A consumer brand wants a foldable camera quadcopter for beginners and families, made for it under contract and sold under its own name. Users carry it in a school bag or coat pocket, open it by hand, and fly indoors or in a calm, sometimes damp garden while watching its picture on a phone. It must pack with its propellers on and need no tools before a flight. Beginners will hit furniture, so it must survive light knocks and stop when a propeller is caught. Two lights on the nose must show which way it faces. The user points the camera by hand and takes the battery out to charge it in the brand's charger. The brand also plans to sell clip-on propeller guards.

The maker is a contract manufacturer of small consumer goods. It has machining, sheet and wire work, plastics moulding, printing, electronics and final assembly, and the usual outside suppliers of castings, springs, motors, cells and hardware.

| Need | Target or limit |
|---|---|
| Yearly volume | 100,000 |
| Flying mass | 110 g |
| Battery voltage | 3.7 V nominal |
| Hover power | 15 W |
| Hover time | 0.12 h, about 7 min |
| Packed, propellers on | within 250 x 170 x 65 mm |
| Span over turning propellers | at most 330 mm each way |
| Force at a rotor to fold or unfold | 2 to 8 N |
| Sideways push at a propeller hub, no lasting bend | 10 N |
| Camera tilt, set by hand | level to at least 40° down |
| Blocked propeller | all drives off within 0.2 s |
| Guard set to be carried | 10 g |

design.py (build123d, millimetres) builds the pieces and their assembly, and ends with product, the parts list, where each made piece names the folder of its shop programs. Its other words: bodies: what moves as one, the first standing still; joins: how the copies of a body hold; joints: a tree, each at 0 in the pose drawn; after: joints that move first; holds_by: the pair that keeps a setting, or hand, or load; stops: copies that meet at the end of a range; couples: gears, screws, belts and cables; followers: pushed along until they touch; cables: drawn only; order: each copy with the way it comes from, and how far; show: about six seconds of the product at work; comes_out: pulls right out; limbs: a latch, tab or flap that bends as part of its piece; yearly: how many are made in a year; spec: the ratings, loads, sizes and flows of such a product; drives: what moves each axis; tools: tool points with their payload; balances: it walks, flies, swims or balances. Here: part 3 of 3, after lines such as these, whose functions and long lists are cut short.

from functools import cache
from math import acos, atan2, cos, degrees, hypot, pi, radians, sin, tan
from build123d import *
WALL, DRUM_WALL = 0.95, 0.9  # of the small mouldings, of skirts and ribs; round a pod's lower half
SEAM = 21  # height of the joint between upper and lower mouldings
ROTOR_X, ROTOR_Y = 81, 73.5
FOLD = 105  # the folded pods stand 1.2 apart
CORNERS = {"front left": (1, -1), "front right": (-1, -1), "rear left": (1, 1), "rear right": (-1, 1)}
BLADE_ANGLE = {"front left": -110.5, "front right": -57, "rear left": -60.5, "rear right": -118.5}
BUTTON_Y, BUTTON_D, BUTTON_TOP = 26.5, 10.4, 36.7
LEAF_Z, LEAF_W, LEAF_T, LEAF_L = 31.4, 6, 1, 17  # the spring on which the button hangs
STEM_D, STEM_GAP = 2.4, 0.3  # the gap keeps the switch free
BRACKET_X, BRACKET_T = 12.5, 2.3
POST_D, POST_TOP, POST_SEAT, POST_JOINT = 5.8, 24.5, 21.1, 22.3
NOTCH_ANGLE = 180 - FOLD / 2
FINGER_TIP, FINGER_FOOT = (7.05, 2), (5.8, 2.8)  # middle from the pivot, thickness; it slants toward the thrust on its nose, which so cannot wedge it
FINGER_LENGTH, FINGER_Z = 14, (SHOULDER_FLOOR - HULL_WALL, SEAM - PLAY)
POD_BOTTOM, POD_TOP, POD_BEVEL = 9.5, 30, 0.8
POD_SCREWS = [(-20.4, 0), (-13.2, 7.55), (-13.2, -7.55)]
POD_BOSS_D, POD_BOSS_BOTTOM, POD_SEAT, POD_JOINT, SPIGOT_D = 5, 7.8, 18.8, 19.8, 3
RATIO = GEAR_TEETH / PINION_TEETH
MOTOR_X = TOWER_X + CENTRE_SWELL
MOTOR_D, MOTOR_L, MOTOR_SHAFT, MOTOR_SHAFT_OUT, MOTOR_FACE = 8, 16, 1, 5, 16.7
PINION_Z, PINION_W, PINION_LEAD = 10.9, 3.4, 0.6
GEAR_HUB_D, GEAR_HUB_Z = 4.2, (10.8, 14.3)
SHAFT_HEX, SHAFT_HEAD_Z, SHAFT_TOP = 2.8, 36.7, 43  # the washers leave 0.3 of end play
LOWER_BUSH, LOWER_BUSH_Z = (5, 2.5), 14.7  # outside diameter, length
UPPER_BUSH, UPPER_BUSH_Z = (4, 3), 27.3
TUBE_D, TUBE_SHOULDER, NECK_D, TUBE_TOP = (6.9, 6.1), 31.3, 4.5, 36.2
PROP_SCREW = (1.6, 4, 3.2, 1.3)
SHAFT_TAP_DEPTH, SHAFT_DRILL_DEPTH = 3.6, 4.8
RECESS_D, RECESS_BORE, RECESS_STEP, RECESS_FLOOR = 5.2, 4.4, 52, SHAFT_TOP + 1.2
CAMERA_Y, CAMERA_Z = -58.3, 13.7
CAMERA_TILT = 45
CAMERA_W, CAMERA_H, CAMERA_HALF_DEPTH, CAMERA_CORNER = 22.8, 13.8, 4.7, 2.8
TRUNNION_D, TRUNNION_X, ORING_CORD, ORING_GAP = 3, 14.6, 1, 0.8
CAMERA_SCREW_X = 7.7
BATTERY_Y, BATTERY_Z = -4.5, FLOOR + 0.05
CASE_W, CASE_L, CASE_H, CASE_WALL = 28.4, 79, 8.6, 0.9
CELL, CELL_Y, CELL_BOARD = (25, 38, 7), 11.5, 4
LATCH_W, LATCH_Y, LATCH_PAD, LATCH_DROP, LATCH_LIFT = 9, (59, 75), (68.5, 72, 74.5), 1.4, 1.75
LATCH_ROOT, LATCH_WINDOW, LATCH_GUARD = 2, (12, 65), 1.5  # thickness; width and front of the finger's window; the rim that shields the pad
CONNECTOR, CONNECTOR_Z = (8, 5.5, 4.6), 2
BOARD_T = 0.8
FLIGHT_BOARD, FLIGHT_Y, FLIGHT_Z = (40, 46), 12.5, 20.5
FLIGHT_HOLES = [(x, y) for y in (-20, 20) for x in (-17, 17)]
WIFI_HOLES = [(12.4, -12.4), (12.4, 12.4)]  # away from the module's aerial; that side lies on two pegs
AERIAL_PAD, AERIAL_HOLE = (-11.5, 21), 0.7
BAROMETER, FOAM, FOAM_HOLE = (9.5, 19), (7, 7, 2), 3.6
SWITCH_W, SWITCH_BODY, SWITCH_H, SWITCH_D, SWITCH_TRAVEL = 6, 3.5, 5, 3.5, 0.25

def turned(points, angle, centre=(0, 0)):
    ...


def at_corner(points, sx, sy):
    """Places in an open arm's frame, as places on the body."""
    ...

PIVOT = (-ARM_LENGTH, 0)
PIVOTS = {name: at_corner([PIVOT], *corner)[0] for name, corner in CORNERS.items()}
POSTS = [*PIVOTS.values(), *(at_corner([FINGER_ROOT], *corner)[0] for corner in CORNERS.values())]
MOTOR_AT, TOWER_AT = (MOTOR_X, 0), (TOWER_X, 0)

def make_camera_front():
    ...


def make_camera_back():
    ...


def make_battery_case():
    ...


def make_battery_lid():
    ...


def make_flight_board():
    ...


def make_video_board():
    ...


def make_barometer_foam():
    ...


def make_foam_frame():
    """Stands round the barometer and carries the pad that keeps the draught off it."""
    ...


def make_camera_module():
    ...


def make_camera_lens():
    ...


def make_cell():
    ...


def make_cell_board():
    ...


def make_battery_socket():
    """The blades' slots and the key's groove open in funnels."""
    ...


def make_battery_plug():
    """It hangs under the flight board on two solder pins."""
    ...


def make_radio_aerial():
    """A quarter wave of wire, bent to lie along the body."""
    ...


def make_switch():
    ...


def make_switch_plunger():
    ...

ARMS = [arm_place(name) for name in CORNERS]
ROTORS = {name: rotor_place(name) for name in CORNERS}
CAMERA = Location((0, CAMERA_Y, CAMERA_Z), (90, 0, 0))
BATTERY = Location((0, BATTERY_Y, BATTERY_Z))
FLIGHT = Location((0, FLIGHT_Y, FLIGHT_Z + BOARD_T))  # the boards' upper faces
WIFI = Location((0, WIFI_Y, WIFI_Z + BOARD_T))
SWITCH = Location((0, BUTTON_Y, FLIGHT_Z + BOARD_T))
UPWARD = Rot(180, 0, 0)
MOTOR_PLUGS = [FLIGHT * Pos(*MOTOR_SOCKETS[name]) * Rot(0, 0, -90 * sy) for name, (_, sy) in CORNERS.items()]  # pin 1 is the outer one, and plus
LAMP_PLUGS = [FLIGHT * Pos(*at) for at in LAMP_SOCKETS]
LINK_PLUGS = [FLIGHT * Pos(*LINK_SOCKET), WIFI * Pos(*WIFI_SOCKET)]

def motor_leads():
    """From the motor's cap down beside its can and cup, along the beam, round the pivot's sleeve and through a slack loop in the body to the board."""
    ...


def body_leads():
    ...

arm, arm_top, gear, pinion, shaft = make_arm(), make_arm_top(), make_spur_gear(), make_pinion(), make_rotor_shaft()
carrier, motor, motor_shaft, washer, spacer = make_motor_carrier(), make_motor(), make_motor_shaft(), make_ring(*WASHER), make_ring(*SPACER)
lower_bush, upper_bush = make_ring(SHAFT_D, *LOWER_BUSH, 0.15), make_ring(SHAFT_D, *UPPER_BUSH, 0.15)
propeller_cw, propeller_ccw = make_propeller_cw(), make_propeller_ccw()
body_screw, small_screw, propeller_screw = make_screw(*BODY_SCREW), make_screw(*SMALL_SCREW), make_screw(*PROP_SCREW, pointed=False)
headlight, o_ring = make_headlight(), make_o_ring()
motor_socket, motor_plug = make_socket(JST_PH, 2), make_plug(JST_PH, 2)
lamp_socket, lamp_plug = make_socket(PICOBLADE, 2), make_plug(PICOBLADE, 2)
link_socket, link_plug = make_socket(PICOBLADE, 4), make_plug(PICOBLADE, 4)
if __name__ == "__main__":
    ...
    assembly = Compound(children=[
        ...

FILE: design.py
        *[place * Pos(MOTOR_X, 0, PINION_Z) * pinion for place in ARMS],  # Pinion
        *[place * gear for place in ARMS],  # Spur gear
        *[place * shaft for place in ROTORS.values()],  # Rotor shaft
        *[place * Pos(0, 0, LOWER_BUSH_Z) * lower_bush for place in ARMS],  # Lower bush
        *[place * Pos(0, 0, UPPER_BUSH_Z) * upper_bush for place in ARMS],  # Upper bush
        *[place * Pos(0, 0, LOWER_BUSH_Z + LOWER_BUSH[1]) * spacer for place in ARMS],  # Bush spacer
        *[place * Pos(0, 0, z) * washer for z in (GEAR_HUB_Z[1], TUBE_TOP) for place in ARMS],  # Thrust washer
        *[ROTORS[name] * propeller_cw for name in ("front left", "rear right")],  # Propeller CW
        *[ROTORS[name] * propeller_ccw for name in ("front right", "rear left")],  # Propeller CCW
        *[place * Pos(0, 0, RECESS_FLOOR) * propeller_screw for place in ROTORS.values()],  # Propeller screw
        *[place * Pos(*at, POD_SEAT) * UPWARD * small_screw for place in ARMS for at in POD_SCREWS],  # Pod screw
        *[Pos(*at, POST_SEAT) * UPWARD * body_screw for at in POSTS],  # Body screw
        CAMERA * make_camera_front(),  # Camera front-1
        CAMERA * make_camera_back(),  # Camera back-1
        CAMERA * make_camera_module(),  # Camera module-1
        CAMERA * make_camera_lens(),  # Camera lens-1
        *[CAMERA * Pos(side * CAMERA_SCREW_X, 0, -1.2 - WALL) * UPWARD * small_screw for side in (1, -1)],  # Camera screw
        *[CAMERA * Pos(side * (BRACKET_X - ORING_GAP / 2), 0, 0) * Rot(0, 90, 0) * o_ring for side in (1, -1)],  # Friction ring
        FLIGHT * Pos(0, 0, -BOARD_T) * make_flight_board(),  # Flight board-1
        WIFI * Pos(0, 0, -BOARD_T) * make_video_board(),  # Video board-1
        *[board * Pos(*at) * small_screw for board, holes in ((FLIGHT, FLIGHT_HOLES), (WIFI, WIFI_HOLES)) for at in holes],  # Board screw
        FLIGHT * Pos(*BAROMETER) * make_foam_frame(),  # Foam frame-1
        FLIGHT * Pos(*BAROMETER, FOAM[2]) * make_barometer_foam(),  # Barometer foam-1
        FLIGHT * Pos(*AERIAL_PAD) * make_radio_aerial(),  # Radio aerial-1
        SWITCH * make_switch(),  # Switch-1
        SWITCH * make_switch_plunger(),  # Switch plunger-1
        *[place * motor_socket for place in MOTOR_PLUGS],  # Motor socket
        *[place * motor_plug for place in MOTOR_PLUGS],  # Motor plug
        *[place * lamp_socket for place in LAMP_PLUGS],  # Lamp socket
        *[place * lamp_plug for place in LAMP_PLUGS],  # Lamp plug
        *[place * link_socket for place in LINK_PLUGS],  # Link socket
        *[place * link_plug for place in LINK_PLUGS],  # Link plug
        BATTERY * Pos(0, -0.1, CONNECTOR_Z) * make_battery_plug(),  # Battery plug-1
        BATTERY * make_battery_case(),  # Battery case-1
        BATTERY * make_battery_lid(),  # Battery lid-1
        BATTERY * Pos(0, 0, CONNECTOR_Z) * make_battery_socket(),  # Battery socket-1
        BATTERY * Pos(0, CELL_Y, CASE_WALL) * make_cell(),  # Cell-1
        BATTERY * Pos(0, CELL_Y, CASE_WALL) * make_cell_board(),  # Cell board-1
    ])

ORANGE, GREY = "#f47b20 plastic", "#3c3c3f plastic"
made = lambda folder, material, finish: {"folder": folder, "material": material, "finish": finish}
bought = lambda name, material, finish, grams: {"bought": name, "material": material, "finish": finish, "grams": grams}
MOTOR_NAME = "coreless motor 8 x 16, knurled shaft 1, 3.7 V, 50000 rpm, 2 A"
CAMERA_NAME = "camera module OV2640, 2 MP, with lens and 24-way ribbon"
CELL_NAME = "lithium polymer pouch cell 702540, 3.7 V, 600 mAh, 25 C, with 12 A protection board and thermistor"
SWITCH_NAME = "tactile switch 6 x 6 x 5, surface mount, 1.6 N"
ABOVE, BELOW, BEHIND = [0, 0, 1], [0, 0, -1], [0, 1, 0]
NUMBERED = [(n, name, *corner) for n, (name, corner) in enumerate(CORNERS.items(), 1)]
PROPELLERS = dict(zip(CORNERS, ("Propeller CW-1", "Propeller CCW-1", "Propeller CCW-2", "Propeller CW-2")))
NEIGHBOUR = dict(zip(CORNERS, ("rear left", "rear right", "front left", "front right")))

FINGER_HINGE, FINGER_SWING = turned([(FINGER_FOOT[0] + 0.1, FINGER_LENGTH - 0.6)], NOTCH_ANGLE, PIVOT)[0], 5
FINGER_BOX = [(34.1, 45.8), (42.4, 59.15)]
LATCH_SWING = 6.7
KEY_SWING = round(degrees((STEM_GAP + SWITCH_TRAVEL) / LEAF_L), 2)
PARKED = 35  # the blades of the folded craft lie side by side at this angle


def copies(name, first, last):
    return [f"{name}-{n}" for n in range(first, last + 1)]


def put(what, way=None, travel=30):
    step = {"put": [what] if isinstance(what, str) else what}
    return {**step, "from": way, "travel": travel} if way else step


def arm_steps(n, name):
    """The drive is built and tried in its carrier; the pod's halves then close round it, and the leads lie in the upturned top."""
    motor = {"group": name + " motor", "steps": [put([f"Motor-{n}", f"Motor shaft-{n}"]), put(f"Pinion-{n}", BELOW, 6)]}
    drive = {"group": name + " drive", "steps": [
        put(f"Motor carrier-{n}"), put(f"Upper bush-{n}", BELOW, 20), put(f"Bush spacer-{n}", BELOW, 16), put(f"Lower bush-{n}", BELOW, 6),
        put(f"Thrust washer-{n + 4}", ABOVE, 6), put(f"Rotor shaft-{n}", ABOVE, 32), put(f"Thrust washer-{n}", BELOW, 6), put(f"Spur gear-{n}", BELOW, 6),
        motor, put(f"@{name} motor", ABOVE, 20)]}
    return {"group": name + " arm", "steps": [
        put(f"Arm top-{n}"), drive, put(f"@{name} drive", BELOW, 30), put(f"Arm-{n}", BELOW, 16), put(copies("Pod screw", 3 * n - 2, 3 * n), BELOW, 18)]}


def rotors_at(angle, fold=0, turns=0):
    pose = {name + " fold": fold for name in CORNERS}
    for _, name, sx, sy in NUMBERED:
        pose[name + " rotor"] = (angle - BLADE_ANGLE[name] - 180 if angle else 0) + sx * sy * (fold + 360 * turns)
    return pose


product = {
    "name": "Folding camera quadcopter",
    "yearly": 100000,
    "pieces": {
        "Chassis": made("chassis", "ABS", GREY),
        "Top shell": made("top_shell", "ABS", ORANGE),
        "Fascia": made("fascia", "ABS", GREY),
        "Power button": made("power_button", "ABS", ORANGE),
        "Arm": made("arm", "ABS", GREY),
        "Arm top": made("arm_top", "ABS", GREY),
        "Motor carrier": made("motor_carrier", "PA6", GREY),
        "Propeller CW": made("propeller_cw", "PP", "#55565a plastic"),
        "Propeller CCW": made("propeller_ccw", "PP", "#55565a plastic"),
        "Spur gear": made("spur_gear", "acetal (POM)", "white plastic"),
        "Pinion": made("pinion", "PA6", "white plastic"),
        "Rotor shaft": {**made("rotor_shaft", "stainless steel 420", "steel"),
                        "threads": [{"male": False, "d": PROP_SCREW[0], "pitch": 0.35, "from": [0, 0, SHAFT_TOP], "to": [0, 0, SHAFT_TOP - SHAFT_TAP_DEPTH]}]},
        "Camera front": made("camera_front", "ABS", GREY),
        "Camera back": made("camera_back", "ABS", GREY),
        "Battery case": made("battery_case", "ABS", GREY),
        "Battery lid": made("battery_lid", "ABS", GREY),
        "Flight board": made("flight_board", "FR4", "green"),
        "Video board": made("video_board", "FR4", "green"),
        "Foam frame": made("foam_frame", "foam", "black foam"),
        "Barometer foam": made("barometer_foam", "foam", "black foam"),
        "Motor": bought(MOTOR_NAME, "steel, nickel plated", "nickel", 3.7),
        "Motor shaft": bought(MOTOR_NAME, "stainless steel", "steel", 0.15),
        "Lower bush": bought("sintered bronze bush 2 x 5 x 2.5", "sintered bronze, oil-soaked", "bronze", 0.27),
        "Upper bush": bought("sintered bronze bush 2 x 4 x 3", "sintered bronze, oil-soaked", "bronze", 0.18),
        "Bush spacer": bought("nylon tube 4 x 2.7, 10 long", "nylon", "white plastic", 0.08),
        "Thrust washer": bought("ptfe washer M2, 2.2 x 4.5 x 0.3", "ptfe", "white plastic", 0.01),
        "Propeller screw": {"bought": "ISO7045 M1.6x4"},
        "Body screw": {"bought": "TAPPING 1.7x5"},
        "Pod screw": {"bought": "TAPPING 1.4x4"},
        "Camera screw": {"bought": "TAPPING 1.4x4"},
        "Button screw": {"bought": "TAPPING 1.4x4"},
        "Board screw": {"bought": "TAPPING 1.4x4"},
        "Friction ring": {"bought": "ORING 3x1"},
        "Headlight": bought("white LED 3 mm, 3 V, 20 mA, on leads", "epoxy", "clear", 0.1),
        "Camera module": bought(CAMERA_NAME, "plastic", "black plastic", 0.5),
        "Camera lens": bought(CAMERA_NAME, "glass", "glass", 0.08),
        "Radio aerial": bought("wire aerial 2.4 GHz, 31 mm", "tinned copper", "tin", 0.06),
        "Switch": bought(SWITCH_NAME, "pa6", "black plastic", 0.25),
        "Switch plunger": bought(SWITCH_NAME, "pom", "grey plastic", 0.03),
        "Motor socket": bought("JST PH header B2B-PH-K, 2 way, 2 A", "nylon, tinned brass", "white plastic", 0.12),
        "Motor plug": bought("JST PH plug PHR-2 with crimp contacts, 2 A", "nylon, tinned bronze", "white plastic", 0.1),
        "Lamp socket": bought("PicoBlade header 53047, 2 way, 1 A", "nylon, tinned bronze", "white plastic", 0.05),
        "Lamp plug": bought("PicoBlade plug 51021 with crimp contacts, 2 way, 1 A", "nylon, tinned bronze", "white plastic", 0.04),
        "Link socket": bought("PicoBlade header 53047, 4 way, 1 A", "nylon, tinned bronze", "white plastic", 0.08),
        "Link plug": bought("PicoBlade plug 51021 with crimp contacts, 4 way, 1 A", "nylon, tinned bronze", "white plastic", 0.07),
        "Battery plug": bought("keyed blade battery connector, board plug, 2 way, 10 A", "nylon, plated brass", "black plastic", 0.6),
        "Battery socket": bought("keyed blade battery connector, socket, 2 way, 10 A", "nylon, plated brass", "black plastic", 0.4),
        "Cell": bought(CELL_NAME, "foil pouch, lithium polymer", "silver foil", 13.8),
        "Cell board": bought(CELL_NAME, "circuit board under polyimide tape", "yellow tape", 0.5),
    },
    "bodies": {
        "frame": ["Chassis-1"],
        **{name + " arm": [f"Arm-{n}", f"Arm top-{n}", f"Motor carrier-{n}", f"Motor-{n}", f"Lower bush-{n}", f"Upper bush-{n}", f"Bush spacer-{n}", f"Thrust washer-{n + 4}", *copies("Pod screw", 3 * n - 2, 3 * n)] for n, name, _, _ in NUMBERED},
        **{name + " rotor": [f"Rotor shaft-{n}", f"Spur gear-{n}", f"Thrust washer-{n}", PROPELLERS[name], f"Propeller screw-{n}"] for n, name, _, _ in NUMBERED},
        **{name + " motor": [f"Motor shaft-{n}", f"Pinion-{n}"] for n, name, _, _ in NUMBERED},
        "camera": ["Camera front-1", "Camera back-1", "Camera module-1", "Camera lens-1", *copies("Camera screw", 1, 2), *copies("Friction ring", 1, 2)],
        "plunger": ["Switch plunger-1"],
        "battery": ["Battery case-1", "Battery lid-1", "Battery socket-1", "Cell-1", "Cell board-1"],
    },
    "joins": [
        *[[f"{a}-{n}", f"{b}-{n}", "press"] for n in range(1, 5) for a, b in (("Motor", "Motor carrier"), ("Lower bush", "Motor carrier"), ("Upper bush", "Motor carrier"), ("Pinion", "Motor shaft"), ("Spur gear", "Rotor shaft"))],
        # the plugs are held by their contacts and a small detent, and pull out by hand
        *[[f"{kind} plug-{n}", f"{kind} socket-{n}", "press"] for kind, count in (("Motor", 4), ("Lamp", 2), ("Link", 2)) for n in range(1, count + 1)],
        *[[part, "Flight board-1", "solder"] for part in (*copies("Motor socket", 1, 4), *copies("Lamp socket", 1, 2), "Link socket-1", "Switch-1", "Battery plug-1")],
        ["Link socket-2", "Video board-1", "solder"],
        *[[f"Propeller screw-{n}", f"Rotor shaft-{n}", "glue"] for n in range(1, 5)],  # a thread locker that a screwdriver undoes
        ["Foam frame-1", "Flight board-1", "glue"],  # both foams are self-adhesive
        ["Barometer foam-1", "Foam frame-1", "glue"],
        *[[lamp, "Fascia-1", "glue"] for lamp in copies("Headlight", 1, 2)],
        ["Cell-1", "Battery case-1", "glue"],  # double-sided tape
        ["Cell board-1", "Cell-1", "solder"],  # the cell's maker spot-welds its tabs to the board
        ["Radio aerial-1", "Flight board-1", "solder"],
        ["Battery lid-1", "Battery case-1", "weld"],  # ultrasonic; the ridge that melts is not drawn
    ],
    "joints": [
        *[{"name": name + " fold", "type": "hinge", "on": "frame", "moves": name + " arm", "at": [*PIVOTS[name], SEAM], "axis": [0, 0, -sx * sy], "range": [0, FOLD],
           "after": {NEIGHBOUR[name] + " rotor": -BLADE_ANGLE[NEIGHBOUR[name]]}, "holds_by": ["Chassis-1", f"Arm-{n}"]} for n, name, sx, sy in NUMBERED],
        *[{"name": name + " rotor", "type": "hinge", "on": name + " arm", "moves": name + " rotor", "at": [sx * ROTOR_X, sy * ROTOR_Y, POD_TOP], "axis": ABOVE} for _, name, sx, sy in NUMBERED],
        *[{"name": name + " motor", "type": "hinge", "on": name + " arm", "moves": name + " motor", "at": [*at_corner([MOTOR_AT], sx, sy)[0], MOTOR_FACE], "axis": ABOVE} for _, name, sx, sy in NUMBERED],
        {"name": "camera tilt", "type": "hinge", "on": "frame", "moves": "camera", "at": [0, CAMERA_Y, CAMERA_Z], "axis": [1, 0, 0], "range": [0, CAMERA_TILT], "holds_by": ["Friction ring-1", "Chassis-1"]},
        {"name": "power", "type": "slide", "on": "frame", "moves": "plunger", "at": [0, BUTTON_Y, FLIGHT_Z + BOARD_T + SWITCH_H], "axis": BELOW, "range": [0, SWITCH_TRAVEL], "holds_by": ["Switch-1", "Switch plunger-1"]},
        {"name": "battery", "type": "slide", "on": "frame", "moves": "battery", "at": [0, BATTERY_Y, BATTERY_Z], "axis": BEHIND, "range": [0, CASE_L + 3], "comes_out": True,
         "after": {"battery latch": LATCH_SWING}, "holds_by": ["Battery case-1", "Chassis-1"]},
    ],
    "stops": [
        # the open arm also meets the top shell, which takes half of the force
        *[{"joint": name + " fold", "at": at, "between": [f"Arm-{n}", "Chassis-1"]} for n, name, _, _ in NUMBERED for at in (0, FOLD)],
        {"joint": "camera tilt", "at": 0, "between": ["Camera back-1", "Chassis-1"]},
        {"joint": "camera tilt", "at": CAMERA_TILT, "between": ["Camera back-1", "Top shell-1"]},
        {"joint": "power", "at": SWITCH_TRAVEL, "between": ["Switch plunger-1", "Switch-1"]},
        {"joint": "battery", "at": 0, "between": ["Battery case-1", "Chassis-1"]},
        {"joint": "battery latch", "at": LATCH_SWING, "between": ["battery latch", "Battery lid-1"]},
    ],
    "couples": [{"follows": name + " motor", "drive": name + " rotor", "ratio": -RATIO, "between": [f"Pinion-{n}", f"Spur gear-{n}"]} for n, name, _, _ in NUMBERED],
    "limbs": [
        *[{"name": name + " detent", "of": "Chassis-1", "at": [*at_corner([FINGER_HINGE], sx, sy)[0], FINGER_Z[0]], "axis": [0, 0, sx * sy], "range": [0, FINGER_SWING],
           "box": [[pick(sx * x for x, _ in FINGER_BOX), pick(sy * y for _, y in FINGER_BOX), z] for pick, z in ((min, FINGER_Z[0] - 0.1), (max, SEAM))]} for _, name, sx, sy in NUMBERED],
        {"name": "battery latch", "of": "Battery case-1", "box": [[-LATCH_W / 2 - 0.3, LATCH_Y[0] + 0.2, -LATCH_DROP - 0.2], [LATCH_W / 2 + 0.3, LATCH_Y[1] + 0.3, LATCH_ROOT + 0.2]],
         "at": [0, BATTERY_Y + LATCH_Y[0], BATTERY_Z + LATCH_ROOT / 2], "axis": [1, 0, 0], "range": [0, LATCH_SWING]},
        {"name": "power key", "of": "Power button-1", "box": [[-BUTTON_D, -LEAF_L, SEAM], [BUTTON_D, BUTTON_D, BUTTON_TOP + 1]],
         "at": [0, BUTTON_Y - LEAF_L, LEAF_Z + LEAF_T / 2], "axis": [-1, 0, 0], "range": [0, KEY_SWING]},
    ],
    "followers": [
        *[{"joint": name + " detent", "between": [name + " detent", f"Arm-{n}"], "toward": -1} for n, name, _, _ in NUMBERED],
        {"joint": "power", "between": ["Switch plunger-1", "power key"], "toward": -1},
    ],
    "drives": [{"joint": name + " rotor", "by": [f"Motor-{n}", f"Motor shaft-{n}"], "rated": 0.006, "peak": 0.007, "speed": 31000} for n, name, _, _ in NUMBERED],
    "tools": [{"on": "Camera lens-1", "at": [0, CAMERA_Y - CAMERA_HALF_DEPTH, CAMERA_Z], "payload_kg": 0}],
    "balances": True,
    # Rails: VBAT, 3.7 V and 8 A from the cell, through its protection board and the keyed blade connector on the flight board; it sags to 3 V in a climb;
    #   2.8 V and 0.1 A from that board's regulator, which the button starts and the controller holds on;
    #   3.8 V and 0.4 A from the video board's step-up converter, which works down to 2 V, and 3.3, 2.8 and 1.2 V from the regulators behind it.
    # Each motor, 1.2 A in the hover and 1.9 A at most, started on a ramp: a low-side MOSFET with a flyback diode and a shunt, a JST PH plug of 2 A,
    #   with plus on pin 1 of all four, and two leads through its hinge. The controller reads each shunt, and drops all gates when one shows 3 A for 0.1 s (a blocked rotor draws 5 to 6 A).
    #   The cell's board trips at 12 A.
    # Headlights, 2 x 10 mA: a fifth MOSFET, and a PicoBlade plug each. Gyro, barometer and radio: on the flight board.
    # Video board: four leads for VBAT, ground, enable and data. Its Wi-Fi module carries its own printed aerial. Camera: its own ribbon.
    # Stop: on the button or the handset's key the controller drops all four gates. There is no brake, encoder or fan.
    # The battery is charged outside the craft, through its blade socket.
    "cables": [*motor_leads(), *body_leads()],
    "order": [
        put("Chassis-1"),
        {"group": "video", "steps": [put("Video board-1"), put("Link socket-2", ABOVE, 5)]},
        put("@video", ABOVE, 20),
        put(copies("Board screw", 5, 6), ABOVE, 20),
        {"group": "camera", "steps": [
            put("Camera front-1"), put(["Camera module-1", "Camera lens-1"], BEHIND, 10), put("Camera back-1", BEHIND, 10), put(copies("Camera screw", 1, 2), BEHIND, 10),
            put("Friction ring-1", [1, 0, 0], 5), put("Friction ring-2", [-1, 0, 0], 5)]},
        put("@camera", ABOVE, 20),
        {"group": "fascia", "steps": [put("Fascia-1"), put(copies("Headlight", 1, 2), BEHIND, 12)]},
        put("@fascia", ABOVE, 10),
        {"group": "flight", "steps": [
            put("Flight board-1"), put(["Switch-1", "Switch plunger-1"], ABOVE, 5),
            put([*copies("Motor socket", 1, 4), *copies("Lamp socket", 1, 2), "Link socket-1"], ABOVE, 5), put(["Radio aerial-1", "Foam frame-1"], ABOVE, 5), put("Barometer foam-1", ABOVE, 5),
            put("Battery plug-1", BELOW, 5)]},
        put("@flight", ABOVE, 20),
        put(copies("Board screw", 1, 4), ABOVE, 12),
        *[step for n, name, _, _ in NUMBERED for step in (arm_steps(n, name), put(f"@{name} arm", ABOVE, 20))],
        put([*copies("Motor plug", 1, 4), *copies("Lamp plug", 1, 2), *copies("Link plug", 1, 2)], ABOVE, 20),
        {"group": "shell", "steps": [put("Top shell-1"), put("Power button-1", BELOW, 20), put("Button screw-1", BELOW, 20)]},
        put("@shell", ABOVE, 30),
        put(copies("Body screw", 1, 8), BELOW, 22),
        put(list(PROPELLERS.values()), ABOVE, 10),
        put(copies("Propeller screw", 1, 4), ABOVE, 15),
        {"group": "battery", "steps": [put("Battery case-1"), put("Battery socket-1", ABOVE, 10), put(["Cell-1", "Cell board-1"], ABOVE, 10), put("Battery lid-1", ABOVE, 10)]},
        put("@battery", BEHIND, CASE_L + 6),
    ],
    "show": [
        {"move": rotors_at(PARKED), "seconds": 0.4},
        {"move": rotors_at(PARKED, FOLD), "seconds": 1},
        {"move": rotors_at(PARKED), "seconds": 1},
        {"move": {"power key": KEY_SWING}, "seconds": 0.2},
        {"move": {"power key": 0}, "light": True, "seconds": 0.2},
        {"move": {**rotors_at(0, turns=3), "camera tilt": CAMERA_TILT}, "seconds": 1.6, "steady": True},
        {"move": {**rotors_at(0, turns=7), "camera tilt": 0}, "seconds": 1.6, "steady": True},
    ],
    "spec": {"grams": 110, "volts": 3.7, "watts": 15, "run_hours": 0.12},
}
